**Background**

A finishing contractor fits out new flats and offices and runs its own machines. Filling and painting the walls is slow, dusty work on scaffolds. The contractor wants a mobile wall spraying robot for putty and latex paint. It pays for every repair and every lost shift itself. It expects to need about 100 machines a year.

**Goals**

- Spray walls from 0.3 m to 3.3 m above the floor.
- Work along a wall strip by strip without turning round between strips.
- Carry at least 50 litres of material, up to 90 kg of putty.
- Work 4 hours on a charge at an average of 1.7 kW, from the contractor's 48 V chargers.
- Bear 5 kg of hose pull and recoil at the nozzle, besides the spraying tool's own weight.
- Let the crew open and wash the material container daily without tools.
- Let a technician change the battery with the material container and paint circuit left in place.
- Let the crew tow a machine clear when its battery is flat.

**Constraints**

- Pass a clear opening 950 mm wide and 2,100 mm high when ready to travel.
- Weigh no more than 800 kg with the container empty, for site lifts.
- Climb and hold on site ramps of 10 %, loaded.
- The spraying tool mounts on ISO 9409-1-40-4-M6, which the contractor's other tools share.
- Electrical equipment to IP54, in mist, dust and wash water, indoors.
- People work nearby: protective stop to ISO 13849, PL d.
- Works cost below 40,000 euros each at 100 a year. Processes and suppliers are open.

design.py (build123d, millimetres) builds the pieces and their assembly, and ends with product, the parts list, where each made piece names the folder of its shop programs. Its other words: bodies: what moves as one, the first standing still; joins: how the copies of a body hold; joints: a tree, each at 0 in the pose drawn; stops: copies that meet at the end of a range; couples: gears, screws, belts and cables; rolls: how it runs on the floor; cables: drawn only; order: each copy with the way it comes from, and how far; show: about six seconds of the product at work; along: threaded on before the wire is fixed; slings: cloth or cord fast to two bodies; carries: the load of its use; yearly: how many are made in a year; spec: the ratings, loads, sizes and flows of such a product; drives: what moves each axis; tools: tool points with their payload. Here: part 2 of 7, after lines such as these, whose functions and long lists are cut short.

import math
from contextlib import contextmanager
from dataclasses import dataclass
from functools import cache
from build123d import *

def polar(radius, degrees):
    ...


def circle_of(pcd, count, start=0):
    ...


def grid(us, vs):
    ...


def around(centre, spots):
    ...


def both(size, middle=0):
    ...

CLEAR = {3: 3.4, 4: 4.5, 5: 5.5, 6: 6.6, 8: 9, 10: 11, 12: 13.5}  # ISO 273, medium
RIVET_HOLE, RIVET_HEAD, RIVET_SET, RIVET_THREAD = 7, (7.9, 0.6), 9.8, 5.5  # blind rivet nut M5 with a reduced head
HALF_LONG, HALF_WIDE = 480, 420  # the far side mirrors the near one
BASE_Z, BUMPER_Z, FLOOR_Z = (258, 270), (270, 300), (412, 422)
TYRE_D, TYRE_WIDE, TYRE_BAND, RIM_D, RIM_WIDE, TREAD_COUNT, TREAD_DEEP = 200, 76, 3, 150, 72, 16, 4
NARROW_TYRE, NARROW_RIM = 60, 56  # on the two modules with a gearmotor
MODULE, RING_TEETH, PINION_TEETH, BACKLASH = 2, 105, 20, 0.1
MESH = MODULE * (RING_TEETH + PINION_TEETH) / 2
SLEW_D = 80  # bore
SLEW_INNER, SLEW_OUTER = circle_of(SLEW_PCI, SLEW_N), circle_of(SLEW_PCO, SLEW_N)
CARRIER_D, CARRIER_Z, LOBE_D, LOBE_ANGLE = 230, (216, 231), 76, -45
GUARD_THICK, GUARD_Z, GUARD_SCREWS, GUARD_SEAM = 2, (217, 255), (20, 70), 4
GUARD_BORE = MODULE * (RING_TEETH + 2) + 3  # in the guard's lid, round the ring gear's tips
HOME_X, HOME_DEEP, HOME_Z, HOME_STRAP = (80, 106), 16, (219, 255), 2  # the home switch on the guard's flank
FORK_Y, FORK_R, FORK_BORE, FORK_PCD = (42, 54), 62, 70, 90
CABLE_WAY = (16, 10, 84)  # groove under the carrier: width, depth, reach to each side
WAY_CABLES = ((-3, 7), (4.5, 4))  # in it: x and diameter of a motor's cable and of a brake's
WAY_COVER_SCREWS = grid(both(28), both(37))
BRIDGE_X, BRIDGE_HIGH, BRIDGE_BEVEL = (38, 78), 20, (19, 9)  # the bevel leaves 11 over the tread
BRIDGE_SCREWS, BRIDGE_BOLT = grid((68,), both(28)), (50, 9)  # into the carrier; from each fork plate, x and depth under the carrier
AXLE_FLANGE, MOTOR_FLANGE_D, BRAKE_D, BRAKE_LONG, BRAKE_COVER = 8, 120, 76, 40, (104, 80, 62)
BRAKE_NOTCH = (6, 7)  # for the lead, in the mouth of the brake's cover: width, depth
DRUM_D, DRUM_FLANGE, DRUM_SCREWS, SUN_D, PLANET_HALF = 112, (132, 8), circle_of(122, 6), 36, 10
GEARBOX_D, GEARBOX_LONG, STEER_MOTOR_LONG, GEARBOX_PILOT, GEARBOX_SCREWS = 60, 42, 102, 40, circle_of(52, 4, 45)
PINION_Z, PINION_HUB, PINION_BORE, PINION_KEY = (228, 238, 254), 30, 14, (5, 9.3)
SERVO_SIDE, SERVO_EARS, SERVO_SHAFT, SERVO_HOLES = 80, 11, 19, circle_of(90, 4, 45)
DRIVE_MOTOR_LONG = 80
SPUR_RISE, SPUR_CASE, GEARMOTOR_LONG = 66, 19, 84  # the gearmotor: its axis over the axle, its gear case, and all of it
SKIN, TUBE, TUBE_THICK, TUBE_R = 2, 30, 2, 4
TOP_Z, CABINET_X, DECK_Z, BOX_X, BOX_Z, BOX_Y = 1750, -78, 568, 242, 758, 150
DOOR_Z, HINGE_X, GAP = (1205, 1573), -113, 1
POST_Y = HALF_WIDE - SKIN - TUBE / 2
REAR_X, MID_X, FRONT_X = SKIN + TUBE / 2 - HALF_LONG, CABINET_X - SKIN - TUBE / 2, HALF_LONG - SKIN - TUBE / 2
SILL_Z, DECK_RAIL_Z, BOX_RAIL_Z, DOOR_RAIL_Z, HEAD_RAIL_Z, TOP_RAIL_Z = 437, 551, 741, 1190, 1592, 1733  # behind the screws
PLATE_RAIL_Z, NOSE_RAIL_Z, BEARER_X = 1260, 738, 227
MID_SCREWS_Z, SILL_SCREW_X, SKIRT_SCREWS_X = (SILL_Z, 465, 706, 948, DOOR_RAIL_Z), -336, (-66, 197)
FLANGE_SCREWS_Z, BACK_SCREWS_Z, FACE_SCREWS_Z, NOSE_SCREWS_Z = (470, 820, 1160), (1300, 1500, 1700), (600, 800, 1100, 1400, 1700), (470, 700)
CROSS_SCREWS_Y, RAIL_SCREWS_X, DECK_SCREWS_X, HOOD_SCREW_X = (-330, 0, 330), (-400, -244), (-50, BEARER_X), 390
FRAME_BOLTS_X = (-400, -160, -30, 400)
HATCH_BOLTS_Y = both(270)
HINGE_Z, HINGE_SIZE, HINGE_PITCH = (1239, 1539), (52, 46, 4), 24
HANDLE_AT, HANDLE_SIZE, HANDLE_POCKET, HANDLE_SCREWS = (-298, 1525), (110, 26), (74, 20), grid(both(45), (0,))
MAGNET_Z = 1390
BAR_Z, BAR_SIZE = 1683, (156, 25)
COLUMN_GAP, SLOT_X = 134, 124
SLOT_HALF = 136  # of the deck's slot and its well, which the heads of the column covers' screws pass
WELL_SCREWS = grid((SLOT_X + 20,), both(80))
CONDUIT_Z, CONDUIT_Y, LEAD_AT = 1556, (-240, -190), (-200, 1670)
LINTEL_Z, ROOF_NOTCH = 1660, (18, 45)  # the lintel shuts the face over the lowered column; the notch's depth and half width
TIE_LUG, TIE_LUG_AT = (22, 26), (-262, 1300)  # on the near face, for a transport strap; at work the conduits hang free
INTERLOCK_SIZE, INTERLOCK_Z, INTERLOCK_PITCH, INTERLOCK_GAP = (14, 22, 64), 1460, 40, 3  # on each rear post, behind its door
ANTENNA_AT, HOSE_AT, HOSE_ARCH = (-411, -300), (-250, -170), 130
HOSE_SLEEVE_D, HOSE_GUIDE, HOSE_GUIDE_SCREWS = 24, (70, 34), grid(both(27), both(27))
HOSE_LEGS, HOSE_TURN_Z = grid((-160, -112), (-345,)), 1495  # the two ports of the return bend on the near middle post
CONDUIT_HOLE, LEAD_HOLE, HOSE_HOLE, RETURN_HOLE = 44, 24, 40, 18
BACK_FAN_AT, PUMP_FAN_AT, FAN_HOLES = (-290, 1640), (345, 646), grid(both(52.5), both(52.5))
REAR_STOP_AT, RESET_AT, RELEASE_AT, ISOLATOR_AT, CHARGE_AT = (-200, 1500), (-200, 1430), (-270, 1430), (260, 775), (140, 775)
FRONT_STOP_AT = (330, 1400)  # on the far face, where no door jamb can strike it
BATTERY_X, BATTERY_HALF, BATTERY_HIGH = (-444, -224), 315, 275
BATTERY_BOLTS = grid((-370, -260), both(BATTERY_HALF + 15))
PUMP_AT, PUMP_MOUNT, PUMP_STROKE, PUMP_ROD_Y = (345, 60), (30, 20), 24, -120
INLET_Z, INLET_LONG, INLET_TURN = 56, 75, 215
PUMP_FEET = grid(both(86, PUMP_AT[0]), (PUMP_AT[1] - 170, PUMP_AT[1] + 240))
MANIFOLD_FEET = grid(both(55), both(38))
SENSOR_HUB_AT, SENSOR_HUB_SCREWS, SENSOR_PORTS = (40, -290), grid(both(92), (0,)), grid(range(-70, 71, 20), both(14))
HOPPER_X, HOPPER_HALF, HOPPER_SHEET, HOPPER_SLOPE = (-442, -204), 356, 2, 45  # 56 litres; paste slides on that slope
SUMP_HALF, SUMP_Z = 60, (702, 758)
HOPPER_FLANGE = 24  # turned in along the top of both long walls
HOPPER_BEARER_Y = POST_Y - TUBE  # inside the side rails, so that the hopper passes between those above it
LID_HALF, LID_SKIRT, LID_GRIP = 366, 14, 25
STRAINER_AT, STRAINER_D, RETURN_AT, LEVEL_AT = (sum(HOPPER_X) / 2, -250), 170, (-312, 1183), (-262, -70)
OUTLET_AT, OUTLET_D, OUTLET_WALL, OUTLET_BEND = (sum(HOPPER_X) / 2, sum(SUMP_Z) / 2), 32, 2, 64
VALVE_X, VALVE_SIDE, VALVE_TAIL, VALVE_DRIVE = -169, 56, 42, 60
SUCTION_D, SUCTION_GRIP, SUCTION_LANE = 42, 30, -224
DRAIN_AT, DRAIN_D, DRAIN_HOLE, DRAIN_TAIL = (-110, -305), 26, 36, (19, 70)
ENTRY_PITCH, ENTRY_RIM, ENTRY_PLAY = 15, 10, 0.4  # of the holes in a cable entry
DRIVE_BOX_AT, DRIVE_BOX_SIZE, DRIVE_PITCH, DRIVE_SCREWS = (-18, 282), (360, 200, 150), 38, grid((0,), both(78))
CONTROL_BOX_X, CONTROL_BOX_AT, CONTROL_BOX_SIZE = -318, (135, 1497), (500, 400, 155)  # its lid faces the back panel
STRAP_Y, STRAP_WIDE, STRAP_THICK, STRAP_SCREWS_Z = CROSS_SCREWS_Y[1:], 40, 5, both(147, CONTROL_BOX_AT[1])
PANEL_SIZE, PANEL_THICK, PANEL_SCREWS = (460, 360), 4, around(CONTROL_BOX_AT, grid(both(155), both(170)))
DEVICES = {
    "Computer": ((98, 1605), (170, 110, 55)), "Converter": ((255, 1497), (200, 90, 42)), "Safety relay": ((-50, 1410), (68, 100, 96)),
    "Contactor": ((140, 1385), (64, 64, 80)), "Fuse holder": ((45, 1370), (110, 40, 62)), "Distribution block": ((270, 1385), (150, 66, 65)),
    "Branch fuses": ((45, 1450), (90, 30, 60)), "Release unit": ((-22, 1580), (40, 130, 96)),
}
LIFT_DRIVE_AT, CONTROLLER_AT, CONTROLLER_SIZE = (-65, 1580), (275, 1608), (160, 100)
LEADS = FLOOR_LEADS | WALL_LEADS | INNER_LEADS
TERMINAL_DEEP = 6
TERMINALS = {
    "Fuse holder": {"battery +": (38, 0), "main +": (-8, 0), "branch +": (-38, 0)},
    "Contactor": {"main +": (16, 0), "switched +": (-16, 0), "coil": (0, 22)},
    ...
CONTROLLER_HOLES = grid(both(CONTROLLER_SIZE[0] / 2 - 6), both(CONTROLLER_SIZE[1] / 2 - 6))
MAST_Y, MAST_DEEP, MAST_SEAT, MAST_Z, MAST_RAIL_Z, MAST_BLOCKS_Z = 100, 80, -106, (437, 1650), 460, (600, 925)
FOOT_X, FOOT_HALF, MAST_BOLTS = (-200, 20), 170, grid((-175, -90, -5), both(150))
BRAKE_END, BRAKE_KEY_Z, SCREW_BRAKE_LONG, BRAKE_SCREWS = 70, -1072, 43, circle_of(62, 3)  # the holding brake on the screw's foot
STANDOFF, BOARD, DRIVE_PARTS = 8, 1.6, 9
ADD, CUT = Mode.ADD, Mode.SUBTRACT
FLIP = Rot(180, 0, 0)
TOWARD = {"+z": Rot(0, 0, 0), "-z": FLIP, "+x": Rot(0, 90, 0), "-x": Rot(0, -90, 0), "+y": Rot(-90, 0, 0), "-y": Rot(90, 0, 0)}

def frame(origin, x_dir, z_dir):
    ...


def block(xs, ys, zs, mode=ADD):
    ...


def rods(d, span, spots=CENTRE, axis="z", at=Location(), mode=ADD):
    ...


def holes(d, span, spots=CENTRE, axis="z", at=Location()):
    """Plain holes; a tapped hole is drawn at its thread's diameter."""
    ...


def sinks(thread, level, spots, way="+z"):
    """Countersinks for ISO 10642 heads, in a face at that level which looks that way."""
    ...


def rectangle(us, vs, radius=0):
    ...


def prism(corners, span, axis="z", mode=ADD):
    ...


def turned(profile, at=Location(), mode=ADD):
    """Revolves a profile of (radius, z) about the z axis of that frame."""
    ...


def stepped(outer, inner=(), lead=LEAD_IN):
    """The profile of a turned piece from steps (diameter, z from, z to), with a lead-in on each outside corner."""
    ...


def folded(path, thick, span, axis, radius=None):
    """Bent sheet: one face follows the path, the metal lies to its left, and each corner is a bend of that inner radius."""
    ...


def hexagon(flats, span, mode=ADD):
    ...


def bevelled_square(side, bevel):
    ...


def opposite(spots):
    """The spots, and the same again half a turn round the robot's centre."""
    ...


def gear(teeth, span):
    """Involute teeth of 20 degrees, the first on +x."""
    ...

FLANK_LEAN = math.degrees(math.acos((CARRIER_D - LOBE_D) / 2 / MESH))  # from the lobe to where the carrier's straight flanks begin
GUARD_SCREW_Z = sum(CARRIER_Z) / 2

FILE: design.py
def flanks(lobe_angle):
    """Each straight flank of a carrier: a frame whose y is square to it, and the x of the guard's screws."""
    return [(Rot(0, 0, lobe_angle + side * FLANK_LEAN - 90), grid([side * x for x in GUARD_SCREWS], (GUARD_SCREW_Z,))) for side in (1, -1)]


@cache
def make_gear_guard():
    """A band rolled round the carrier and the gears, with one flank square to y and its seam in the other."""
    r, lobe = CARRIER_D / 2, polar(MESH, 90 - FLANK_LEAN)
    with BuildPart() as band:
        for more, mode in ((GUARD_THICK, ADD), (0, CUT)):
            extrude(Pos(0, 0, GUARD_Z[0]) * teardrop(lobe, more), GUARD_Z[1] - GUARD_Z[0], mode=mode)
        for at, spots in flanks(90 - FLANK_LEAN):
            holes(CLEAR[4], (r - 1, r + 2 * GUARD_THICK), spots, "y", at)
        with Locations(at * Pos(-sum(GUARD_SCREWS) / 2, r, sum(GUARD_Z) / 2)):
            Box(GUARD_SEAM, 4 * GUARD_THICK, GUARD_Z[1] - GUARD_Z[0], mode=CUT)
    return band.part


@cache
def make_guard_lid():
    """Welded on the band; it shuts the pinion in wherever the module is steered, and runs round the ring gear."""
    with BuildPart() as lid:
        extrude(teardrop(polar(MESH, 90 - FLANK_LEAN), GUARD_THICK), GUARD_THICK)
        holes(GUARD_BORE, (0, GUARD_THICK))
    return lid.part


@cache
def make_home_switch():
    """On its strap, in the frame of a guard's flank; it looks up at the base plate, whose outer edge is its mark."""
    face = CARRIER_D / 2 + GUARD_THICK
    with BuildPart() as switch:
        prism(rectangle((GUARD_SCREWS[0] - 7, HOME_X[0] + 3), both(7, GUARD_SCREW_Z + 2), 2), (face, face + HOME_STRAP), "y")
        prism(rectangle(HOME_X, (face, face + HOME_DEEP), 3), HOME_Z)
        holes(CLEAR[4], (face, face + HOME_STRAP), grid(GUARD_SCREWS, (GUARD_SCREW_Z,)), "y")
    return switch.part


@cache
def make_home_lamp():
    with BuildPart() as lamp:
        prism(rectangle(both(6, CARRIER_D / 2 + GUARD_THICK + HOME_DEEP / 2), both(4, HOME_Z[0] + 12), 3), (HOME_X[1], HOME_X[1] + 1.5), "x")
    return lamp.part


def teardrop(lobe, more=0):
    """The guard's inside, round the steering axis and the lobe, that much larger."""
    way = math.degrees(math.atan2(lobe[1], lobe[0]))
    with BuildSketch(mode=Mode.PRIVATE) as sketch:
        with BuildLine():
            rim = [polar(CARRIER_D / 2 + more, way + a) for a in (FLANK_LEAN, 180, -FLANK_LEAN)]
            nose = around(lobe, [polar(LOBE_D / 2 + more, way + a) for a in (-FLANK_LEAN, 0, FLANK_LEAN)])
            ThreePointArc(*rim)
            Line(rim[2], nose[0])
            ThreePointArc(*nose)
            Line(nose[2], rim[0])
        make_face()
    return sketch.sketch


@cache
def make_carrier_left():
    lobe = polar(MESH, LOBE_ANGLE)
    with BuildPart() as plate:
        extrude(Pos(0, 0, CARRIER_Z[0]) * teardrop(lobe, -1), CARRIER_Z[1] - CARRIER_Z[0])
        for at, (first, last) in flanks(LOBE_ANGLE):  # the guard bears on these two lands only
            with Locations(at * Pos((first[0] + last[0]) / 2, CARRIER_D / 2 - 1, GUARD_SCREW_Z)):
                Box(GUARD_SCREWS[1] - GUARD_SCREWS[0] + 24, 2, CARRIER_Z[1] - CARRIER_Z[0])
        holes(SLEW_D, CARRIER_Z)
        holes(GEARBOX_PILOT + 0.05, CARRIER_Z, [lobe])
        holes(CLEAR[5], CARRIER_Z, SLEW_INNER + around(lobe, GEARBOX_SCREWS))
        sinks(5, CARRIER_Z[0], SLEW_INNER, "-z")
        sinks(5, CARRIER_Z[1], around(lobe, GEARBOX_SCREWS))
        holes(6, CARRIER_Z, opposite(BRIDGE_SCREWS))
        holes(4, CARRIER_Z, WAY_COVER_SCREWS)
        wide, deep, reach = CABLE_WAY
        extrude(Rot(0, 0, 90) * slot(2 * reach, wide, (CARRIER_Z[0], CARRIER_Z[0] + deep))[0], deep, mode=CUT)
        for at, spots in flanks(LOBE_ANGLE):
            holes(4, (CARRIER_D / 2 - 8, CARRIER_D / 2), spots, "y", at)
    return plate.part


@cache
def make_carrier_right():
    with BuildPart() as plate:
        add(mirror(make_carrier_left(), Plane.YZ, mode=Mode.PRIVATE))
    return plate.part


def bridge_section():
    (inner, outer), (run, rise) = BRIDGE_X, BRIDGE_BEVEL
    return [(inner, 0), (inner, rise - BRIDGE_HIGH), (inner + run, -BRIDGE_HIGH), (outer, -BRIDGE_HIGH), (outer, 0)]


@cache
def make_fork_bridge():
    """Its top on z = 0 and the steering axis on x = 0; bevelled on the side of the tyre."""
    x, down = BRIDGE_BOLT
    with BuildPart() as bar:
        prism(bridge_section(), both(FORK_Y[0]), "y")
        holes(CLEAR[6], (-BRIDGE_HIGH, 0), BRIDGE_SCREWS)
        sinks(6, -BRIDGE_HIGH, BRIDGE_SCREWS, "-z")
        for side in (-1, 1):
            holes(8, (side * FORK_Y[0], side * (FORK_Y[0] - 20)), [(x, -down)], "y")
    return bar.part


FORK_TOP = CARRIER_Z[0] - TYRE_D / 2
FORK_BOLTS = grid(both(BRIDGE_BOLT[0]), (FORK_TOP - BRIDGE_BOLT[1],))


@cache
def make_fork_plate():
    """The axle along z, the outer face on top, the carrier toward +y."""
    span = (0, FORK_Y[1] - FORK_Y[0])
    with BuildPart() as plate:
        with BuildSketch():
            Circle(FORK_R)
            Rectangle(2 * FORK_R, FORK_TOP, align=(Align.CENTER, Align.MIN))
        extrude(amount=span[1])
        holes(FORK_BORE + 0.03, span)
        holes(CLEAR[8], span, FORK_BOLTS)
        holes(6, span, SERVO_HOLES)
        holes(CLEAR[6], span, circle_of(FORK_PCD, 4))
        sinks(6, span[1], circle_of(FORK_PCD, 4))
    return plate.part


@cache
def make_cable_cover():
    """Shuts the carrier's bore and groove over the tyre, from bridge to bridge."""
    with BuildPart() as cover:
        prism(rectangle(both(BRIDGE_X[0] - GAP / 2), both(FORK_Y[0] - GAP / 2), 2), (0, GUARD_THICK))
        holes(CLEAR[4], (0, GUARD_THICK), WAY_COVER_SCREWS)
    return cover.part


@cache
def make_cable_grip():
    """Slit rubber block in the carrier's groove, shut in by a fork plate."""
    wide, deep, _ = CABLE_WAY
    with BuildPart() as grip:
        block(both(wide / 2), FORK_Y, (0, deep))
        for x, d in WAY_CABLES:
            holes(d, FORK_Y, [(x, deep / 2)], "y")
    return grip.part


@cache
def make_hub_spindle():
    """One cheek of the hub reducer's planet carrier; the axle along z."""
    face, inner = FORK_Y[0], PLANET_HALF + 0.3
    with BuildPart() as spindle:
        turned(stepped([(70, inner, face - 13), (104, face - 13, face), (FORK_BORE, face, face + 4)], [(29, inner, face + 4)]))
        holes(6, (face, face - 11), circle_of(FORK_PCD, 4))
    return spindle.part


@cache
def make_hub_drum():
    """Ring gear of the hub reducer on its two bearings; the planets are drawn as a web."""
    half, (flange, thick), web = RIM_WIDE / 2, DRUM_FLANGE, FORK_Y[0] - 13.4
    with BuildPart() as drum:
        turned(stepped([(DRUM_D, -half, half - thick), (flange, half - thick, half)],
            [(104.8, -half, -web), (70.6, -web, -PLANET_HALF), (SUN_D + 0.6, *both(PLANET_HALF)), (70.6, PLANET_HALF, web), (104.8, web, half)]))
        holes(CLEAR[5], (half - thick, half), DRUM_SCREWS)
    return drum.part


@cache
def make_hub_sun_shaft():
    end = FORK_Y[0] + 4
    with BuildPart() as shaft:
        rods(28.4, both(end))
        rods(SUN_D, both(PLANET_HALF))
        holes(SERVO_SHAFT, (end - 26, end))
        block((0, SERVO_SHAFT / 2 + 2.8), both(3), (end - 26, end), CUT)
        holes(10, (-end, 22 - end))
    return shaft.part


@cache
def make_rim():
    """Knurled all over its outside, to key the tyre's band; drawn smooth."""
    half, (flange, thick) = RIM_WIDE / 2, DRUM_FLANGE
    with BuildPart() as rim:
        turned(stepped([(RIM_D + 0.09, -half, half)],
            [(flange + 4, -half, 10 - half), (DRUM_D + 0.05, 10 - half, half - thick), (flange + 1, half - thick, half)]))
        holes(5, (half - thick - 15, half - thick), DRUM_SCREWS)
    return rim.part


@cache
def make_narrow_rim():
    """Knurled like the wide one; the hub's flange lies on its face."""
    half = NARROW_RIM / 2
    with BuildPart() as rim:
        turned(stepped([(RIM_D + 0.09, -half, half)], [(DRUM_D + 0.05, -half, half)]))
        holes(5, (half - 15, half), DRUM_SCREWS)
    return rim.part


@cache
def make_tyre_band(wide):
    with BuildPart() as band:
        turned(stepped([(RIM_D + 2 * TYRE_BAND, *both(wide / 2))], [(RIM_D, *both(wide / 2))]))
    return band.part


@cache
def make_tyre(wide):
    r, half, seat = TYRE_D / 2, wide / 2, RIM_D / 2 + TYRE_BAND
    with BuildPart() as tyre:
        turned([(seat, -half), (r, -half, 12), (r, half, 12), (seat, half)])
        for side in (-1, 1):  # chevron tread
            with Locations(*[Rot(0, 0, 360 * (k + (side > 0) / 2) / TREAD_COUNT) * Pos(r, 0, side * half * 0.55) * Rot(side * 32, 0, 0)
                for k in range(TREAD_COUNT)]):
                Box(2 * TREAD_DEEP + 2, 5, half * 1.3, mode=CUT)
    return tyre.part


def axle_flange(d, bores):
    turned(stepped([(FORK_BORE, -4, 0), (d, 0, AXLE_FLANGE)], bores))
    holes(CLEAR[6], (0, AXLE_FLANGE), SERVO_HOLES)


@cache
def make_motor_flange():
    with BuildPart() as flange:
        axle_flange(MOTOR_FLANGE_D, [(50, -4, AXLE_FLANGE - 4), (FORK_BORE + 0.03, AXLE_FLANGE - 4, AXLE_FLANGE)])
    return flange.part


@cache
def make_brake_flange():
    with BuildPart() as flange:
        axle_flange(BRAKE_COVER[0], [(14, -4, AXLE_FLANGE)])
        holes(4, (-4, AXLE_FLANGE), BRAKE_SCREWS)
    return flange.part


@cache
def make_wheel_brake():
    with BuildPart() as brake:
        turned(stepped([(BRAKE_D, 0, BRAKE_LONG)], [(50, 0, 6), (19, 6, BRAKE_LONG)]))
        holes(CLEAR[4], (0, BRAKE_LONG), BRAKE_SCREWS)
    return brake.part


@cache
def make_wheel_brake_disc():
    """With its splined stub shaft, drawn smooth."""
    with BuildPart() as disc:
        turned(stepped([(10.02, -36, 0.2), (49, 0.2, 5.8), (18, 5.8, 15)]))
    return disc.part


@cache
def make_brake_cover():
    d, bore, long = BRAKE_COVER
    with BuildPart() as cover:
        turned([(bore / 2, 0), (d / 2, 0), (d / 2, long - 1), (d / 2 - 1, long), (20, long), (18, long + 2), (0, long + 2), (0, long - 6),
            (bore / 2, long - 6)])
        holes(CLEAR[6], (0, long), SERVO_HOLES)
        block(both(BRAKE_NOTCH[0] / 2), (0, d / 2), (0, BRAKE_NOTCH[1]), CUT)
    return cover.part


def servo_case(long):
    """80 mm servo with its face on z = 0 and its body below; the plugs are toward +y."""
    half = SERVO_SIDE / 2
    prism(bevelled_square(SERVO_SIDE, 3), (-SERVO_EARS, 0))
    prism(bevelled_square(SERVO_SIDE, 3), (-long, -SERVO_EARS))
    for x, y in grid((-1, 1), (-1, 1)):
        block((x * (half - 15), x * half), (y * (half - 15), y * half), (-long, -SERVO_EARS), CUT)
    block(both(17), (half, half + 14), (6 - long, 44 - long))
    rods(FORK_BORE, (0, 3))
    holes(CLEAR[6], (-SERVO_EARS, 0), SERVO_HOLES)
    holes(SERVO_SHAFT + 0.4, (-30, 3))
    holes(40.6, (-60, -20))


@cache
def make_drive_motor():
    with BuildPart() as motor:
        servo_case(DRIVE_MOTOR_LONG)
    return motor.part


def servo_rotor():
    rods(40, (-59.7, -20.3))
    turned(stepped([(SERVO_SHAFT, -21, 40)]))
    block((0, SERVO_SHAFT / 2 + 2.5), both(3), (16, 38))  # key


@cache
def make_drive_motor_rotor():
    with BuildPart() as rotor:
        servo_rotor()
    return rotor.part


GEARMOTOR_PLUG = (SERVO_SIDE / 2 + 12, SPUR_RISE + 8, GEARMOTOR_LONG - 20)


@cache
def make_gearmotor():
    """Its face on z = 0 and its body above: a flat spur case from the axle up to the motor, which stands toward +y."""
    half, (plug_x, plug_y, plug_z) = SERVO_SIDE / 2, GEARMOTOR_PLUG
    with BuildPart() as motor:
        prism(rectangle(both(half), (-half, SPUR_RISE + half), 8), (0, SPUR_CASE))
        prism(around((0, SPUR_RISE), bevelled_square(SERVO_SIDE, 8)), (SPUR_CASE, GEARMOTOR_LONG - 14))
        prism(around((0, SPUR_RISE), bevelled_square(SERVO_SIDE - 6, 14)), (GEARMOTOR_LONG - 14, GEARMOTOR_LONG))  # brake and encoder
        for side in (-1, 1):  # room for the upper screws
            block((side * (half - 15), side * half), both(9, SERVO_HOLES[0][1]), (SPUR_CASE, GEARMOTOR_LONG), CUT)
        block((half - 4, plug_x), (plug_y - 26, plug_y), both(12, plug_z))
        rods(FORK_BORE, (-4, 0))
        holes(CLEAR[6], (0, SPUR_CASE), SERVO_HOLES)
        holes(SERVO_SHAFT + 0.4, (-4, 4))
        holes(SPUR_RISE + 0.6, (3.7, SPUR_CASE - 3.7))
    return motor.part


@cache
def make_gearmotor_shaft():
    """With its spur wheel; the rotor and its pinion are left out."""
    with BuildPart() as shaft:
        rods(SPUR_RISE, (4, SPUR_CASE - 4))
        turned(stepped([(SERVO_SHAFT, -32, 5)]))
        block((0, SERVO_SHAFT / 2 + 2.5), both(3), (-30, -8))  # key
    return shaft.part


@cache
def make_steering_gearbox():
    with BuildPart() as box:
        rods(GEARBOX_D, (10 - GEARBOX_LONG, 0))
        prism(bevelled_square(GEARBOX_D, 4), (-GEARBOX_LONG, 10 - GEARBOX_LONG))
        rods(GEARBOX_PILOT, (0, 3))
        holes(PINION_BORE + 0.4, (-10, 3))
        holes(30.6, (-25, -10))
        holes(5, (-12, 0), GEARBOX_SCREWS)
    return box.part


@cache
def make_steering_motor():
    low = -GEARBOX_LONG - STEER_MOTOR_LONG
    with BuildPart() as motor:
        prism(bevelled_square(GEARBOX_D, 7), (low + 30, -GEARBOX_LONG))
        prism(bevelled_square(GEARBOX_D - 2, 9), (low, low + 30))  # encoder
        block(both(14), (-GEARBOX_D / 2 - 12, 2 - GEARBOX_D / 2), (low + 6, low + 56))  # plugs
    return motor.part


@cache
def make_steering_shaft():
    top = PINION_Z[2] - CARRIER_Z[0] - 1
    with BuildPart() as shaft:
        rods(30, (-24.7, -10.3))
        turned(stepped([(PINION_BORE - 0.02, -11, top)]))
        block((0, PINION_BORE / 2 + 2), both(PINION_KEY[0] / 2 - 0.02), (13, top - 2))  # key
    return shaft.part


PINION_SET_Z = PINION_Z[0] + 6


@cache
def make_pinion():
    low, step, top = PINION_Z
    with BuildPart() as pinion:
        gear(PINION_TEETH, (step, top))
        rods(PINION_HUB, (low, step))
        holes(PINION_BORE, (low, top))
        block((0, PINION_KEY[1]), both(PINION_KEY[0] / 2), (low, top), CUT)  # DIN 6885 keyway
        holes(5, (0, PINION_HUB / 2), [(0, PINION_SET_Z)], "x")
    return pinion.part


# ======== Cabinet frame: square tube along z ========
def square_tube(long, through=(), plus_x=(), minus_x=(), bolts=()):
    """Holes for rivet nuts in both y walls or in one x wall; bolt holes in the -x wall, with a way for the head through the other."""
    half = TUBE / 2
    prism(rectangle(both(half), both(half), TUBE_R), (0, long))
    prism(rectangle(both(half - TUBE_THICK), both(half - TUBE_THICK), TUBE_R - TUBE_THICK), (0, long), mode=CUT)
    for levels, axis, side in ((through, "y", 1), (through, "y", -1), (plus_x, "x", 1), (minus_x, "x", -1)):
        if levels:
            holes(RIVET_HOLE, (0, side * half), grid((0,), levels), axis)
            holes(8, (side * (half - RIVET_HEAD[1]), side * half), grid((0,), levels), axis)  # the head lies flush
    if bolts:
        holes(CLEAR[8], (-half, 0), grid((0,), bolts), "x")
        holes(16, (0, half), grid((0,), bolts), "x")


def past(start, levels):
    return [v - start for v in levels]


POST_LONG = TOP_Z - SKIN - FLOOR_Z[1]
REAR_BAY, FRONT_BAY, CROSS_BAY = (REAR_X + TUBE / 2, MID_X - TUBE / 2), (MID_X + TUBE / 2, FRONT_X - TUBE / 2), both(POST_Y - TUBE / 2)
HATCH_BAY = both(CROSS_BAY[1] - GAP)
HINGE_SCREWS_Z = [z for middle in HINGE_Z for z in both(HINGE_PITCH / 2, middle)]
INTERLOCK_SCREWS_Z = both(INTERLOCK_PITCH / 2, INTERLOCK_Z)

@cache
def make_rear_post():
    floor = FLOOR_Z[1]
    with BuildPart() as post:
        square_tube(POST_LONG, past(floor, (HEAD_RAIL_Z, TOP_RAIL_Z)), past(floor, INTERLOCK_SCREWS_Z), past(floor, FLANGE_SCREWS_Z + BACK_SCREWS_Z))
        holes(12.1, both(TUBE / 2), [(0, MAGNET_Z - floor)], "y")
    return post.part


@cache
def make_middle_post():
    with BuildPart() as post:
        square_tube(POST_LONG, past(FLOOR_Z[1], (*MID_SCREWS_Z, *HINGE_SCREWS_Z, HEAD_RAIL_Z, TOP_RAIL_Z)), past(FLOOR_Z[1], FACE_SCREWS_Z))
    return post.part


@cache
def make_front_post():
    with BuildPart() as post:
        square_tube(NOSE_RAIL_Z + TUBE / 2 - FLOOR_Z[1], past(FLOOR_Z[1], (SILL_Z, DECK_RAIL_Z, BOX_RAIL_Z)), past(FLOOR_Z[1], NOSE_SCREWS_Z))
    return post.part


@cache
def make_rear_sill():
    start, end = REAR_BAY
    with BuildPart() as sill:
        square_tube(end - start, [SILL_SCREW_X - start], bolts=past(start, FRAME_BOLTS_X[:2]))
    return sill.part


@cache
def make_front_sill():
    start, end = FRONT_BAY
    with BuildPart() as sill:
        square_tube(end - start, bolts=past(start, FRAME_BOLTS_X[2:]))
    return sill.part


@cache
def make_side_rail():
    start, end = REAR_BAY
    with BuildPart() as rail:
        square_tube(end - start, plus_x=past(start, RAIL_SCREWS_X))
    return rail.part


@cache
def make_deck_rail():
    start, end = FRONT_BAY
    with BuildPart() as rail:
        square_tube(end - start, past(start, SKIRT_SCREWS_X), past(start, (*DECK_SCREWS_X, HOOD_SCREW_X)))
    return rail.part


@cache
def make_hatch_sill():
    """Screwed to the floor between the rear posts; with it off, the battery slides out under the hopper."""
    start, end = HATCH_BAY
    with BuildPart() as sill:
        square_tube(end - start, past(start, CROSS_SCREWS_Y), bolts=past(start, HATCH_BOLTS_Y))
    return sill.part


@cache
def make_cross_rail():
    start, end = CROSS_BAY
    with BuildPart() as rail:
        square_tube(end - start, past(start, CROSS_SCREWS_Y))
    return rail.part


# ======== Panels, drawn for the near side ========
SIDE = (-HALF_WIDE, SKIN - HALF_WIDE)
REAR = (-HALF_LONG, SKIN - HALF_LONG)
SIDE_SCREWS = [*grid((MID_X,), MID_SCREWS_Z), (SILL_SCREW_X, SILL_Z), *grid((*SKIRT_SCREWS_X, FRONT_X), (DECK_RAIL_Z,)), (FRONT_X, SILL_Z)]
FAR_SCREWS = grid((*SKIRT_SCREWS_X, FRONT_X), (BOX_RAIL_Z,))
TOP_SCREWS = grid((REAR_X, MID_X), (HEAD_RAIL_Z, TOP_RAIL_Z))
LEAF_OFFSET = MID_X - HINGE_X


def grille(centre, span, axis):
    holes(CLEAR[4], span, around(centre, FAN_HOLES), axis)
    for k in range(-5, 6):
        half = math.sqrt(58 ** 2 - (10 * k) ** 2) - 2
        prism(rectangle(both(half, centre[0]), both(3, centre[1] + 10 * k), 2), span, axis, CUT)


def side_panel(skirt_z, screw_spots):
    low, sill, bend = FLOOR_Z[1], DOOR_Z[0] - GAP / 2, 2 * SKIN - HALF_LONG
    prism([(bend, low), (HALF_LONG, low), (HALF_LONG, skirt_z), (CABINET_X, skirt_z), (CABINET_X, DOOR_Z[1] - GAP / 2),
        (HINGE_X + GAP / 2, DOOR_Z[1] - GAP / 2), (HINGE_X + GAP / 2, sill), (bend, sill)], SIDE, "y")
    folded([(-HALF_LONG, TUBE + SKIN - HALF_WIDE), (-HALF_LONG, -HALF_WIDE), (bend + 10, -HALF_WIDE)], SKIN, (low, sill), "z")
    holes(CLEAR[5], SIDE, screw_spots + grid((MID_X,), HINGE_SCREWS_Z), "y")
    holes(CLEAR[5], REAR, grid((-POST_Y,), FLANGE_SCREWS_Z), "x")


@cache
def make_near_panel():
    with BuildPart() as panel:
        side_panel(DECK_Z - SKIN, SIDE_SCREWS)
    return panel.part


@cache
def make_far_panel():
    with BuildPart() as panel:
        side_panel(BOX_Z - SKIN, SIDE_SCREWS + FAR_SCREWS)
        grille(PUMP_FAN_AT, SIDE, "y")
        mirror(about=Plane.XZ, mode=Mode.REPLACE)
    return panel.part


def slot(long, wide, span):
    with BuildSketch(Plane.XY.offset(span[0])) as sketch:
        SlotOverall(long, wide)
    return sketch.sketch, span[1] - span[0]


@cache
def make_top_panel():
    """About its status bar, the outside up."""
    middle = (CABINET_X - HALF_LONG) / 2
    with BuildPart() as panel:
        prism(rectangle(both(HALF_LONG + middle - SKIN), past(BAR_Z, (DOOR_Z[1] + GAP / 2, TOP_Z - SKIN))), (-SKIN, 0))
        prism(rectangle(both(BAR_SIZE[0] / 2 - 4), both(BAR_SIZE[1] / 2 - 3), 3), (-SKIN, 0), mode=CUT)
        holes(CLEAR[5], (-SKIN, 0), around((-middle, -BAR_Z), TOP_SCREWS))
    return panel.part


@cache
def make_status_bar():
    with BuildPart() as lamp:
        prism(rectangle(both(BAR_SIZE[0] / 2), both(BAR_SIZE[1] / 2), 5), (0, 4))
        prism(rectangle(both(BAR_SIZE[0] / 2 - 4.1), both(BAR_SIZE[1] / 2 - 3.1), 3), (-16, 0))
        for x in both(45):  # catches
            prism([(-BAR_SIZE[1] / 2 + 2.5, -SKIN), (BAR_SIZE[1] / 2 - 2.5, -SKIN), (BAR_SIZE[1] / 2 - 3.2, -7), (-BAR_SIZE[1] / 2 + 3.2, -7)],
                both(6, x), "x")
    return lamp.part


@cache
def make_door():
    """About its handle; turned over, it serves the far side."""
    with BuildPart() as door:
        prism(rectangle(past(HANDLE_AT[0], (SKIN - HALF_LONG, HINGE_X - GAP / 2)), past(HANDLE_AT[1], (DOOR_Z[0] + GAP / 2, DOOR_Z[1] - GAP / 2)), 1),
            both(SKIN / 2))
        extrude(*slot(*HANDLE_POCKET, both(SKIN / 2)), mode=CUT)
        holes(CLEAR[4], both(SKIN / 2), HANDLE_SCREWS)
        holes(CLEAR[5], both(SKIN / 2), grid((HINGE_X - LEAF_OFFSET - HANDLE_AT[0],), past(HANDLE_AT[1], HINGE_SCREWS_Z)))
    return door.part


@cache
def make_door_handle():
    long, wide = HANDLE_POCKET
    with BuildPart() as pull:
        extrude(*slot(*HANDLE_SIZE, (0, 2)))
        extrude(*slot(long - 0.4, wide - 0.4, (-18, 0)))
        extrude(*slot(long - 3.4, wide - 3.4, (-16.5, 2)), mode=CUT)
        holes(CLEAR[4], (0, 2), HANDLE_SCREWS)
    return pull.part


def hinge_leaf(side, knuckles):
    """The pin along y, one leaf thickness above z = 0."""
    wide, high, thick = HINGE_SIZE
    prism(rectangle((side * (thick + 0.2), side * wide / 2), both(high / 2), 1.5), (0, thick))
    for span in knuckles:
        rods(2 * thick, span, [(0, thick)], "y")
        block((0, side * (thick + 2)), span, (0, thick))
    spots = grid((side * LEAF_OFFSET,), both(HINGE_PITCH / 2))
    holes(CLEAR[5], (0, thick), spots)
    sinks(5, thick, spots)


@cache
def make_hinge_fixed_leaf():
    _, high, thick = HINGE_SIZE
    with BuildPart() as leaf:
        hinge_leaf(1, [(-high / 2, -high / 5), (high / 5, high / 2)])
        rods(4, both(high / 2), [(0, thick)], "y")
    return leaf.part


@cache
def make_hinge_door_leaf():
    _, high, thick = HINGE_SIZE
    with BuildPart() as leaf:
        hinge_leaf(-1, [both(high / 5 - 0.2)])
        holes(4.1, both(high / 2), [(0, thick)], "y")
    return leaf.part


@cache
def make_door_magnet():
    with BuildPart() as magnet:
        turned(stepped([(12, 0, 5)], lead=0.2))
    return magnet.part


@cache
def make_interlock_switch():
    """Its back on x = 0; it reads its actuator on either y face."""
    deep, wide, high = INTERLOCK_SIZE
    with BuildPart() as switch:
        prism(rectangle(both(wide / 2), both(high / 2), 3), (0, deep), "x")
        holes(CLEAR[5], (0, deep), grid((0,), both(INTERLOCK_PITCH / 2)), "x")
    return switch.part


@cache
def make_interlock_actuator():
    """The door's inside on z = 0."""
    deep, wide, high = INTERLOCK_SIZE
    with BuildPart() as tag:
        prism(rectangle(both(deep / 2 - 1), both(high / 4), 2), (0, (TUBE - wide) / 2 - INTERLOCK_GAP + 2))
    return tag.part


def roof_edge(half, radius=()):
    """The roof's front edge that far to each side, with its notch for the sheave's hood."""
    deep, wide = ROOF_NOTCH
    return [(CABINET_X, -half), (CABINET_X, -wide), (CABINET_X - deep, -wide, *radius), (CABINET_X - deep, wide, *radius), (CABINET_X, wide),
        (CABINET_X, half)]


@cache
def make_lintel():
    with BuildPart() as lintel:
        folded(roof_edge(COLUMN_GAP - GAP / 2), SKIN, (LINTEL_Z, TOP_Z - SKIN), "z")
    return lintel.part


@cache
def make_roof():
    span = (-SKIN, 0)
    with BuildPart() as roof:
        prism([(-HALF_LONG, -HALF_WIDE), *roof_edge(HALF_WIDE, (SKIN,)), (-HALF_LONG, HALF_WIDE)], span)
        holes(CLEAR[5], span, grid(RAIL_SCREWS_X, both(POST_Y)))
        holes(16.2, span, [ANTENNA_AT])
        holes(HOSE_HOLE, span, [HOSE_AT])
        holes(CLEAR[4], span, around(HOSE_AT, HOSE_GUIDE_SCREWS))
    return roof.part


RETURN_BEND_SCREWS = grid((MID_X,), HINGE_SCREWS_Z[2:])


@cache
def make_return_bend():
    """Block on a bracket, with two hose ports that look down."""
    ((rear, y), (front, _)), post = HOSE_LEGS, TUBE / 2 - POST_Y
    low, top = HOSE_TURN_Z + 25, HOSE_TURN_Z + 61
    with BuildPart() as bend:
        prism(rectangle((rear - 14, front + 11), (low, top), 4), both(12, y), "y")
        rods(20, (HOSE_TURN_Z, low), HOSE_LEGS)
        prism(rectangle((front - 13, MID_X + 12), both(24, HINGE_Z[1]), 3), (post, post + 3), "y")
        block(both(7, front - 2), (post + 3, y - 12), (low + 4, top - 4))
        holes(CLEAR[5], (post, post + 3), RETURN_BEND_SCREWS, "y")
        holes(9.5, (HOSE_TURN_Z, low + 23), HOSE_LEGS)
        holes(9.5, (rear, front), [(y, low + 17)], "x")
    return bend.part


@cache
def make_hose_guide():
    """Four rollers round the hose, in a frame whose top is on z = 0; they are drawn as part of it."""
    (side, high), roller = HOSE_GUIDE, 10
    apart = (HOSE_SLEEVE_D + 2 + roller) / 2
    with BuildPart() as guide:
        prism(rectangle(both(side / 2), both(side / 2), 6), (-high, 0))
        prism(rectangle(both(apart + 4), both(apart + 4), 2), (-high, 0), mode=CUT)
        for axis, z in (("x", -high / 4), ("y", -3 * high / 4)):
            rods(roller, both(apart + 6), grid(both(apart), (z,)), axis)
        holes(4, (-10, 0), HOSE_GUIDE_SCREWS)
    return guide.part


@cache
def make_antenna():
    with BuildPart() as puck:
        turned([(0, -14), (8, -14), (8, 0), (39, 0), (39, 20, 7), (0, 20)])
    return puck.part


def panel_nut(thread, flats, high):
    hexagon(flats, (-SKIN - high, -SKIN))
    holes(thread, (-SKIN - high, -SKIN))


@cache
def make_antenna_nut():
    with BuildPart() as nut:
        panel_nut(16, 22, 5)
    return nut.part


BACK_SCREWS = grid(both(POST_Y), BACK_SCREWS_Z)
HATCH_SCREWS = grid(CROSS_SCREWS_Y, (SILL_Z, DOOR_RAIL_Z))


@cache
def make_back_panel():
    with BuildPart() as panel:
        prism(rectangle(both(HALF_WIDE), (DOOR_Z[0] + GAP / 2, TOP_Z - SKIN)), REAR, "x")
        holes(CLEAR[5], REAR, BACK_SCREWS, "x")
        holes(22.3, REAR, [REAR_STOP_AT, RESET_AT, RELEASE_AT], "x")
        grille(BACK_FAN_AT, REAR, "x")
    return panel.part


@cache
def make_battery_hatch():
    with BuildPart() as panel:
        prism(rectangle(both(HALF_WIDE - TUBE - SKIN - GAP), (FLOOR_Z[1], DOOR_Z[0] - GAP / 2)), REAR, "x")
        holes(CLEAR[5], REAR, HATCH_SCREWS, "x")
        holes(22.3, REAR, [ISOLATOR_AT, CHARGE_AT], "x")
    return panel.part


FACE = (CABINET_X - SKIN, CABINET_X)


def face_panel(low):
    folded([(CABINET_X, SKIN - HALF_WIDE), (CABINET_X, -COLUMN_GAP), (CABINET_X - 26, -COLUMN_GAP)], SKIN, (DECK_Z, TOP_Z - SKIN), "z")
    holes(CLEAR[5], FACE, grid((-POST_Y,), [z for z in FACE_SCREWS_Z if z > low]), "x")


@cache
def make_near_face():
    with BuildPart() as panel:
        face_panel(DECK_Z)
        holes(CONDUIT_HOLE, FACE, grid(CONDUIT_Y, (CONDUIT_Z,)), "x")
        holes(LEAD_HOLE, FACE, [LEAD_AT], "x")
    return panel.part


@cache
def make_tie_lug():
    out, high = TIE_LUG
    with BuildPart() as lug:
        prism([(0, -high / 2), (out, -high / 2, 4), (out, high / 2, 4), (0, high / 2)], both(SKIN / 2), "y")
        prism(rectangle((out - 10, out - 6), both(5), 1.5), both(SKIN / 2), "y", CUT)  # for the strap
    return lug.part


@cache
def make_far_face():
    with BuildPart() as panel:
        face_panel(BOX_Z)
        block(FACE, (-HALF_WIDE, -BOX_Y - 4), (DECK_Z, BOX_Z), CUT)
        mirror(about=Plane.XZ, mode=Mode.REPLACE)
        holes(22.3, FACE, [FRONT_STOP_AT], "x")
    return panel.part


@cache
def make_deck():
    with BuildPart() as deck:
        folded([(HALF_WIDE, BOX_Z), (BOX_Y, BOX_Z), (BOX_Y, DECK_Z), (-HALF_WIDE, DECK_Z)], SKIN, (CABINET_X, BOX_X - GAP / 2), "x")
        prism(rectangle((CABINET_X - 10, SLOT_X), both(SLOT_HALF), 4), (DECK_Z - SKIN, DECK_Z), mode=CUT)
        holes(CLEAR[5], (DECK_Z - SKIN, DECK_Z), grid(DECK_SCREWS_X, (-POST_Y,)))
        holes(CLEAR[5], (BOX_Z - SKIN, BOX_Z), grid(DECK_SCREWS_X, (POST_Y,)))
    return deck.part


@cache
def make_lift_well():
    """Lines the deck's slot, so that what falls into it leaves by the floor and stays off the drives."""
    floor, top, front, side = FLOOR_Z[1], DECK_Z - SKIN, SLOT_X, SLOT_HALF
    with BuildPart() as well:
        folded([(CABINET_X, side), (front, side), (front, -side), (CABINET_X, -side)], SKIN, (floor + 2 * SKIN, top), "z")
        block((CABINET_X, FOOT_X[1] + GAP), both(side + SKIN), (floor, MAST_Z[0] + GAP), CUT)
        folded([(front, floor + 10), (front, floor), (front + 32, floor)], SKIN, both(side - 3 * SKIN), "y")
        holes(CLEAR[5], (floor, floor + SKIN), WELL_SCREWS)
    return well.part


HOOD_LIP_Z = NOSE_RAIL_Z - TUBE / 2
NOSE_SCREWS = grid(both(POST_Y), NOSE_SCREWS_Z) + grid(CROSS_SCREWS_Y, (SILL_Z,))


@cache
def make_hood():
    top, bend = (BOX_Z - SKIN, BOX_Z), 2 * SKIN
    rear, front, near, wall = BOX_X + bend, HALF_LONG - bend, bend - HALF_WIDE, BOX_Y - SKIN
    with BuildPart() as hood:
        prism([(rear, near), (front, near), (front, HALF_WIDE), (BOX_X, HALF_WIDE), (BOX_X, wall + SKIN), (rear + SKIN, wall + SKIN),
            (rear + SKIN, wall), (rear, wall)], top)
        folded([(near + 10, BOX_Z), (-HALF_WIDE, BOX_Z), (-HALF_WIDE, DECK_Z - SKIN + GAP)], SKIN, (rear, front), "x")
        folded([(rear + 10, BOX_Z), (BOX_X, BOX_Z), (BOX_X, DECK_Z)], SKIN, (near, wall), "y")
        folded([(HALF_LONG, HOOD_LIP_Z), (HALF_LONG, BOX_Z), (front - 10, BOX_Z)], SKIN, (near, HALF_WIDE - SKIN), "y")
        holes(CLEAR[5], top, [(HOOD_SCREW_X, POST_Y)])
        holes(CLEAR[5], (HALF_LONG - SKIN, HALF_LONG), grid(CROSS_SCREWS_Y, (NOSE_RAIL_Z,)), "x")
    return hood.part


@cache
def make_nose_panel():
    span = (HALF_LONG - SKIN, HALF_LONG)
    with BuildPart() as panel:
        prism(rectangle(both(HALF_WIDE - SKIN), (FLOOR_Z[1], HOOD_LIP_Z - GAP)), span, "x")
        holes(CLEAR[5], span, NOSE_SCREWS, "x")
    return panel.part


# ======== Panel fittings: the panel's outside on z = 0 ========
def panel_stem(collar):
    turned(stepped([(22, -SKIN - 10, 0), (collar, 0, 5)]))


@cache
def make_stop_button():
    with BuildPart() as button:
        panel_stem(30)
        turned([(0, 5), (11, 5), (11, 18), (20, 18), (20, 31, 8), (0, 31)])
        block(both(7.5), both(7.5), (-46, -12))  # two contacts
    return button.part


@cache
def make_reset_button():
    with BuildPart() as button:
        panel_stem(30)
        turned(stepped([(22, 5, 9)]))
        block(both(7.5), both(7.5), (-46, -12))  # contact
    return button.part


@cache
def make_release_switch():
    with BuildPart() as switch:
        panel_stem(30)
        turned(stepped([(22, 5, 14)]))
        block(both(4), both(1), (6, 14), CUT)  # keyway
        block(both(7.5), both(7.5), (-46, -12))  # two contacts
    return switch.part


@cache
def make_isolator():
    with BuildPart() as switch:
        panel_stem(56)
        prism(rectangle(both(26), both(7), 5), (5, 28))
        block(both(7.5), both(7.5), (-50, -12))
    return switch.part


@cache
def make_charge_socket():
    with BuildPart() as socket:
        panel_stem(36)
        rods(30, (5, 18))
        turned(stepped([(36, 18, 22)]))  # sprung cap
        block(both(6), (14, 23), (5, 22))
        rods(16, (-34, -12))
    return socket.part


@cache
def make_panel_nut():
    with BuildPart() as nut:
        panel_nut(22, 28, 5)
    return nut.part


@cache
def make_fan():
    with BuildPart() as fan:
        prism(rectangle(both(60), both(60), 6), (0, 25))
        holes(116, (0, 25))
        rods(44, (0, 23))
        with PolarLocations(39, 4):  # struts
            Box(40, 5, 3, align=(Align.CENTER, Align.CENTER, Align.MIN))
        with Locations(*[Rot(0, 0, 360 * k / 7) * Pos(38, 0, 14) * Rot(35, 0, 0) for k in range(7)]):
            Box(34, 24, 1.5)
        holes(4.3, (0, 25), FAN_HOLES)
    return fan.part


# ======== Battery, pump and hopper ========
@cache
def make_battery():
    with BuildPart() as pack:
        prism(rectangle(BATTERY_X, both(BATTERY_HALF), 8), (0, BATTERY_HIGH))
        block((-385, -245), both(BATTERY_HALF + 28), (0, 4))  # feet
        block((BATTERY_X[1], BATTERY_X[1] + 24), (190, 280), (190, 240))  # power and data sockets
        holes(CLEAR[8], (0, 4), BATTERY_BOLTS)
    return pack.part


@cache
def make_pump_mount():
    d, high = PUMP_MOUNT
    with BuildPart() as mount:
        rods(d, (0, high))
        rods(8, (-10, 0))
        holes(8, (high - 9, high))
    return mount.part


INLET = Pos(0, PUMP_ROD_Y, INLET_Z) * Rot(0, 0, INLET_TURN) * TOWARD["+x"]


@cache
def make_pump():
    """Airless piston pump: base, gear case, finned motor with its drive, and the upright cylinder."""
    rod = [(0, PUMP_ROD_Y)]
    with BuildPart() as pump:
        prism(rectangle(both(100), (-190, 260), 10), (0, 6))
        prism(rectangle(both(75), (6, 255), 30), (-60, 40), "y")
        block(both(60), (-60, 40), (6, 40))
        rods(136, (40, 270), [(0, 150)], "y")
        for y in range(60, 240, 30):
            rods(152, (y, y + 6), [(0, 150)], "y")
        block(both(55), (40, 220), (6, 70))  # drive
        prism(rectangle(both(45), (190, 255), 14), (-165, -60), "y")  # crank case
        for x in both(38):
            rods(12, (130, 195), [(x, PUMP_ROD_Y)])  # tie rods
        rods(92, (125, 138), rod)
        rods(58, (40, 130), rod)
        rods(OUTLET_D, (0, INLET_LONG), at=INLET)
        rods(18, (PUMP_ROD_Y - 55, PUMP_ROD_Y), [(0, 108)], "y")  # outlet
        holes(22.2, (100 - PUMP_STROKE / 2, 225 + PUMP_STROKE / 2), rod)
        holes(CLEAR[8], (0, 6), around((-PUMP_AT[0], -PUMP_AT[1]), PUMP_FEET))
    return pump.part


@cache
def make_pump_rod():
    with BuildPart() as rod:
        rods(22, (100, 225), [(0, PUMP_ROD_Y)])
        rods(34, (156, 172), [(0, PUMP_ROD_Y)])  # coupling
    return rod.part


@cache
def make_manifold():
    with BuildPart() as manifold:
        prism(rectangle(both(68), both(50), 6), (0, 8))
        block(both(38), both(28), (8, 120))
        turned(stepped([(50, 120, 230), (38, 230, 250)], lead=2))  # filter bowl
        rods(18, (28, 48), [(0, 100)], "y")  # inlet
        rods(18, (-58, -38), [(-12, 70), (12, 36)], "x")  # to the gun, back to the hopper
        rods(34, (-70, -28), [(0, 40)], "y")  # prime and relief valve
        rods(22, (38, 80), [(0, 62)], "x")  # transducer
        holes(CLEAR[8], (0, 8), MANIFOLD_FEET)
    return manifold.part


def hopper_section():
    """From rim to rim: two upright walls, two slopes and the sump between them."""
    shoulder = SUMP_Z[1] + (HOPPER_HALF - SUMP_HALF) * math.tan(math.radians(HOPPER_SLOPE))
    side = [(HOPPER_HALF, DOOR_Z[0]), (HOPPER_HALF, shoulder), (SUMP_HALF, SUMP_Z[1]), (SUMP_HALF, SUMP_Z[0])]
    return [(-y, z) for y, z in side] + side[::-1]


HOPPER_LIP, HOPPER_SCREWS = HOPPER_BEARER_Y + 13, grid(RAIL_SCREWS_X, both(HOPPER_BEARER_Y))


@cache
def make_hopper_shell():
    rim = DOOR_Z[0]
    with BuildPart() as shell:
        folded([(-HOPPER_LIP, rim), *hopper_section(), (HOPPER_LIP, rim)], HOPPER_SHEET, HOPPER_X, "x")
        holes(CLEAR[5], (rim, rim + HOPPER_SHEET), HOPPER_SCREWS)
        holes(OUTLET_D, (-SUMP_HALF, HOPPER_SHEET - SUMP_HALF), [OUTLET_AT], "y")
    return shell.part


@cache
def make_hopper_back():
    top, bend = DOOR_Z[0] + HOPPER_SHEET, 2 * HOPPER_SHEET
    with BuildPart() as end:
        prism([(-HOPPER_HALF, top - bend), *((*corner, 4) for corner in hopper_section()[1:-1]), (HOPPER_HALF, top - bend)], (0, HOPPER_SHEET), "x")
        folded([(HOPPER_FLANGE, top), (0, top), (0, top - 10)], HOPPER_SHEET, both(HOPPER_HALF - HOPPER_SHEET - 0.5), "y")
    return end.part


@cache
def make_hopper_front():
    with BuildPart() as end:
        add(mirror(make_hopper_back(), Plane.YZ.offset(HOPPER_SHEET / 2), mode=Mode.PRIVATE))
        holes(RETURN_HOLE, (0, HOPPER_SHEET), [RETURN_AT], "x")
    return end.part


OUTLET_LEGS = (HOPPER_SHEET - SUMP_HALF - SUCTION_LANE, VALVE_X - OUTLET_AT[0])


@cache
def make_hopper_outlet():
    """From the inside of the sump's near wall along -y, and then forward to the valve."""
    with BuildPart() as pipe:
        with BuildLine():
            FilletPolyline((0, 0), (0, -OUTLET_LEGS[0]), (OUTLET_LEGS[1], -OUTLET_LEGS[0]), radius=OUTLET_BEND)
        with BuildSketch(Plane.XZ):
            Circle(OUTLET_D / 2)
            Circle(OUTLET_D / 2 - OUTLET_WALL, mode=CUT)
        sweep()
    return pipe.part


PUMP_TAIL = Pos(VALVE_SIDE / 2, 0, 0) * FLIP
DRAIN_PORT = Pos(VALVE_SIDE / 2, 0, 0) * Rot(135, 0, 0)


@cache
def make_hopper_valve():
    """Three-way ball valve on a stub that ends on x = 0: shut, to the pump, or to the drain. The ball is not drawn."""
    half, bore = VALVE_SIDE / 2, OUTLET_D - 7
    with BuildPart() as valve:
        prism(rectangle(both(half), both(half), 8), (0, VALVE_SIDE), "x")
        rods(OUTLET_D + 14, (-22, 0), axis="x")  # clamp coupling
        block((-20, -4), both(9), (half - 8, half + 4))
        prism(rectangle((2, VALVE_SIDE - 2), both(38), 8), (half, half + VALVE_DRIVE))  # actuator
        rods(OUTLET_D, (0, half + VALVE_TAIL), at=PUMP_TAIL)
        rods(DRAIN_TAIL[0], (0, DRAIN_TAIL[1]), at=DRAIN_PORT)
        holes(OUTLET_D, (-22, 0), axis="x")
        holes(bore, (0, half + bore / 2 + 2), axis="x")
        holes(bore - 1, (0, half + VALVE_TAIL), at=PUMP_TAIL)
        holes(DRAIN_TAIL[0] - 4, (0, DRAIN_TAIL[1]), at=DRAIN_PORT)
    return valve.part


@cache
def make_hose_end():
    """The part of the suction hose that is pushed over a stub, which ends on z = 0."""
    with BuildPart() as end:
        rods(SUCTION_D, (-SUCTION_GRIP, 0))
        holes(OUTLET_D, (-SUCTION_GRIP, 0))
    return end.part


@cache
def make_hose_clamp():
    r, middle = SUCTION_D / 2, -SUCTION_GRIP / 2
    with BuildPart() as clamp:
        rods(SUCTION_D + 1.6, both(6, middle))
        block((-r - 9, -r + 2), both(10), both(7, middle))  # worm housing
        rods(8, (-17, -10), [(-r - 4.5, middle)], "y")
        holes(SUCTION_D, both(8, middle))
    return clamp.part


@cache
def make_hopper_lid():
    """Lies loose on the rim. Its skirts hang outside the long walls and between the bearers; by its grip it is drawn out at the near door."""
    thick, span = HOPPER_SHEET, (0, HOPPER_SHEET)
    rear, front = HOPPER_X[0] - thick - GAP / 2, HOPPER_X[1] + thick + GAP / 2
    with BuildPart() as lid:
        folded([(rear, thick - LID_SKIRT), (rear, 0), (front, 0), (front, thick - LID_SKIRT)], thick, both(HOPPER_HALF - GAP), "y")
        folded([(-LID_HALF, LID_GRIP), (-LID_HALF, 0), (LID_HALF, 0)], thick, (rear + 2 * thick, front - 2 * thick), "x")
        holes(STRAINER_D + 0.6, span, [STRAINER_AT])
        holes(22.3, span, [LEVEL_AT])
    return lid.part


@cache
def make_strainer():
    r = STRAINER_D / 2
    with BuildPart() as basket:
        turned([(0, -110), (r - 15, -110), (r, -10), (r, 0), (r + 10, 0), (r + 10, 3), (r - 1, 3), (r - 1, -10), (r - 15.8, -109), (0, -109)])
    return basket.part


@cache
def make_strainer_cap():
    """Its underside on z = 0, with a spigot that goes into the strainer."""
    r = STRAINER_D / 2
    with BuildPart() as cap:
        turned([(0, 0), (r - 4, 0), (r - 4, -10), (r - 2, -10), (r - 1.4, 0), (r + 10, 0), (r + 10, 2), (8, 2), (8, 14), (16, 18), (16, 24, 3), (0, 24)])
    return cap.part


@cache
def make_level_sensor():
    with BuildPart() as sensor:
        panel_stem(30)
        turned(stepped([(22, 5, 40), (12, 40, 52)]))
    return sensor.part


# ======== Electrics: each device stands on z = 0 ========
def device_screws(name):
    return grid((0,), both(DEVICES[name][1][1] / 2 + 7))


def device_case(name):
    """Its terminals lie under an insulating front, with a hole for each lead."""
    wide, high, deep = DEVICES[name][1]
    prism(rectangle(both(wide / 2), both(high / 2), 3), (0, deep))
    prism(rectangle(both(min(wide / 2, 30)), both(high / 2 + 14), 3), (0, 3))
    holes(CLEAR[4], (0, 3), device_screws(name))
    for wire, spot in TERMINALS[name].items():
        holes(LEADS[wire] + 0.6, (deep - TERMINAL_DEEP, deep), [spot])
    return wide, high, deep


@cache
def make_computer():
    with BuildPart() as case:
        _, high, deep = device_case("Computer")
        for x in range(-70, 71, 14):  # fins
            block(both(4, x), (-high / 4, high / 2), (deep - 10, deep), CUT)
    return case.part


@cache
def make_device(name):
    with BuildPart() as case:
        device_case(name)
    return case.part


@cache
def make_servo_drive():
    with BuildPart() as case:
        block(both(17), both(70), (0, 90))
        prism(rectangle(both(17), both(85), 3), (0, 3))
        for y in (-48, -16, 16, 48):  # supply, motor, feedback, bus
            block(both(8), both(11, y), (90, 98))
        for z in range(15, 80, 12):  # fins
            block((11, 17), both(70), (z, z + 6), CUT)
        holes(CLEAR[4], (0, 3), DRIVE_SCREWS)
    return case.part


@cache
def make_sensor_hub():
    with BuildPart() as hub:
        prism(rectangle(both(84), both(28), 5), (0, 26))
        prism(rectangle(both(100), both(12), 4), (0, 3))
        rods(14, (26, 34), SENSOR_PORTS)  # M12 sockets
        holes(CLEAR[4], (0, 3), SENSOR_HUB_SCREWS)
    return hub.part


@cache
def make_controller_board():
    with BuildPart() as board:
        block(both(CONTROLLER_SIZE[0] / 2), both(CONTROLLER_SIZE[1] / 2), (0, BOARD))
        holes(3.2, (0, BOARD), CONTROLLER_HOLES)
    return board.part


@cache
def make_electrics_plate():
    """The devices stand on x = 0."""
    face, (y, z) = (0, PANEL_THICK), CONTROL_BOX_AT
    with BuildPart() as plate:
        prism(rectangle(both(PANEL_SIZE[0] / 2, y), both(PANEL_SIZE[1] / 2, z), 6), face, "x")
        holes(CLEAR[5], face, PANEL_SCREWS, "x")
        holes(4, face, [s for name, (centre, _) in DEVICES.items()
            for s in around(centre, device_screws(name))] + around(LIFT_DRIVE_AT, DRIVE_SCREWS), "x")
        holes(3, face, around(CONTROLLER_AT, CONTROLLER_HOLES), "x")
    return plate.part


STRAP_FEET = grid(STRAP_Y, (PLATE_RAIL_Z, TOP_RAIL_Z))


@cache
def make_box_strap():
    """A hat from rail to rail, which takes the control box by its back."""
    rail, (low, top) = REAR_X + TUBE / 2, both(CONTROL_BOX_SIZE[1] / 2 + 11, CONTROL_BOX_AT[1])
    with BuildPart() as strap:
        folded([(rail, TOP_RAIL_Z + 13), (rail, top), (CONTROL_BOX_X, top), (CONTROL_BOX_X, low), (rail, low), (rail, PLATE_RAIL_Z - 13)],
            STRAP_THICK, both(STRAP_WIDE / 2), "y")
        holes(CLEAR[5], (rail, rail + STRAP_THICK), grid((0,), (PLATE_RAIL_Z, TOP_RAIL_Z)), "x")
        holes(CLEAR[5], (CONTROL_BOX_X, CONTROL_BOX_X + STRAP_THICK), grid((0,), STRAP_SCREWS_Z), "x")
    return strap.part


def rearward(x, y, z):
    """A frame whose z points to the rear and whose y is up."""
    return frame((x, y, z), (0, -1, 0), (-1, 0, 0))


def entry_holes(leads, rows=1):
    """Where each lead passes its cable entry, counted from the first hole, and its diameter."""
    across = len(leads) // rows
    return {name: (ENTRY_PITCH * (k % across), ENTRY_PITCH * (k // across), d) for k, (name, d) in enumerate(leads.items())}


CONTROL_BOX, DRIVE_BOX = rearward(CONTROL_BOX_X, *CONTROL_BOX_AT), Pos(*DRIVE_BOX_AT, FLOOR_Z[1])
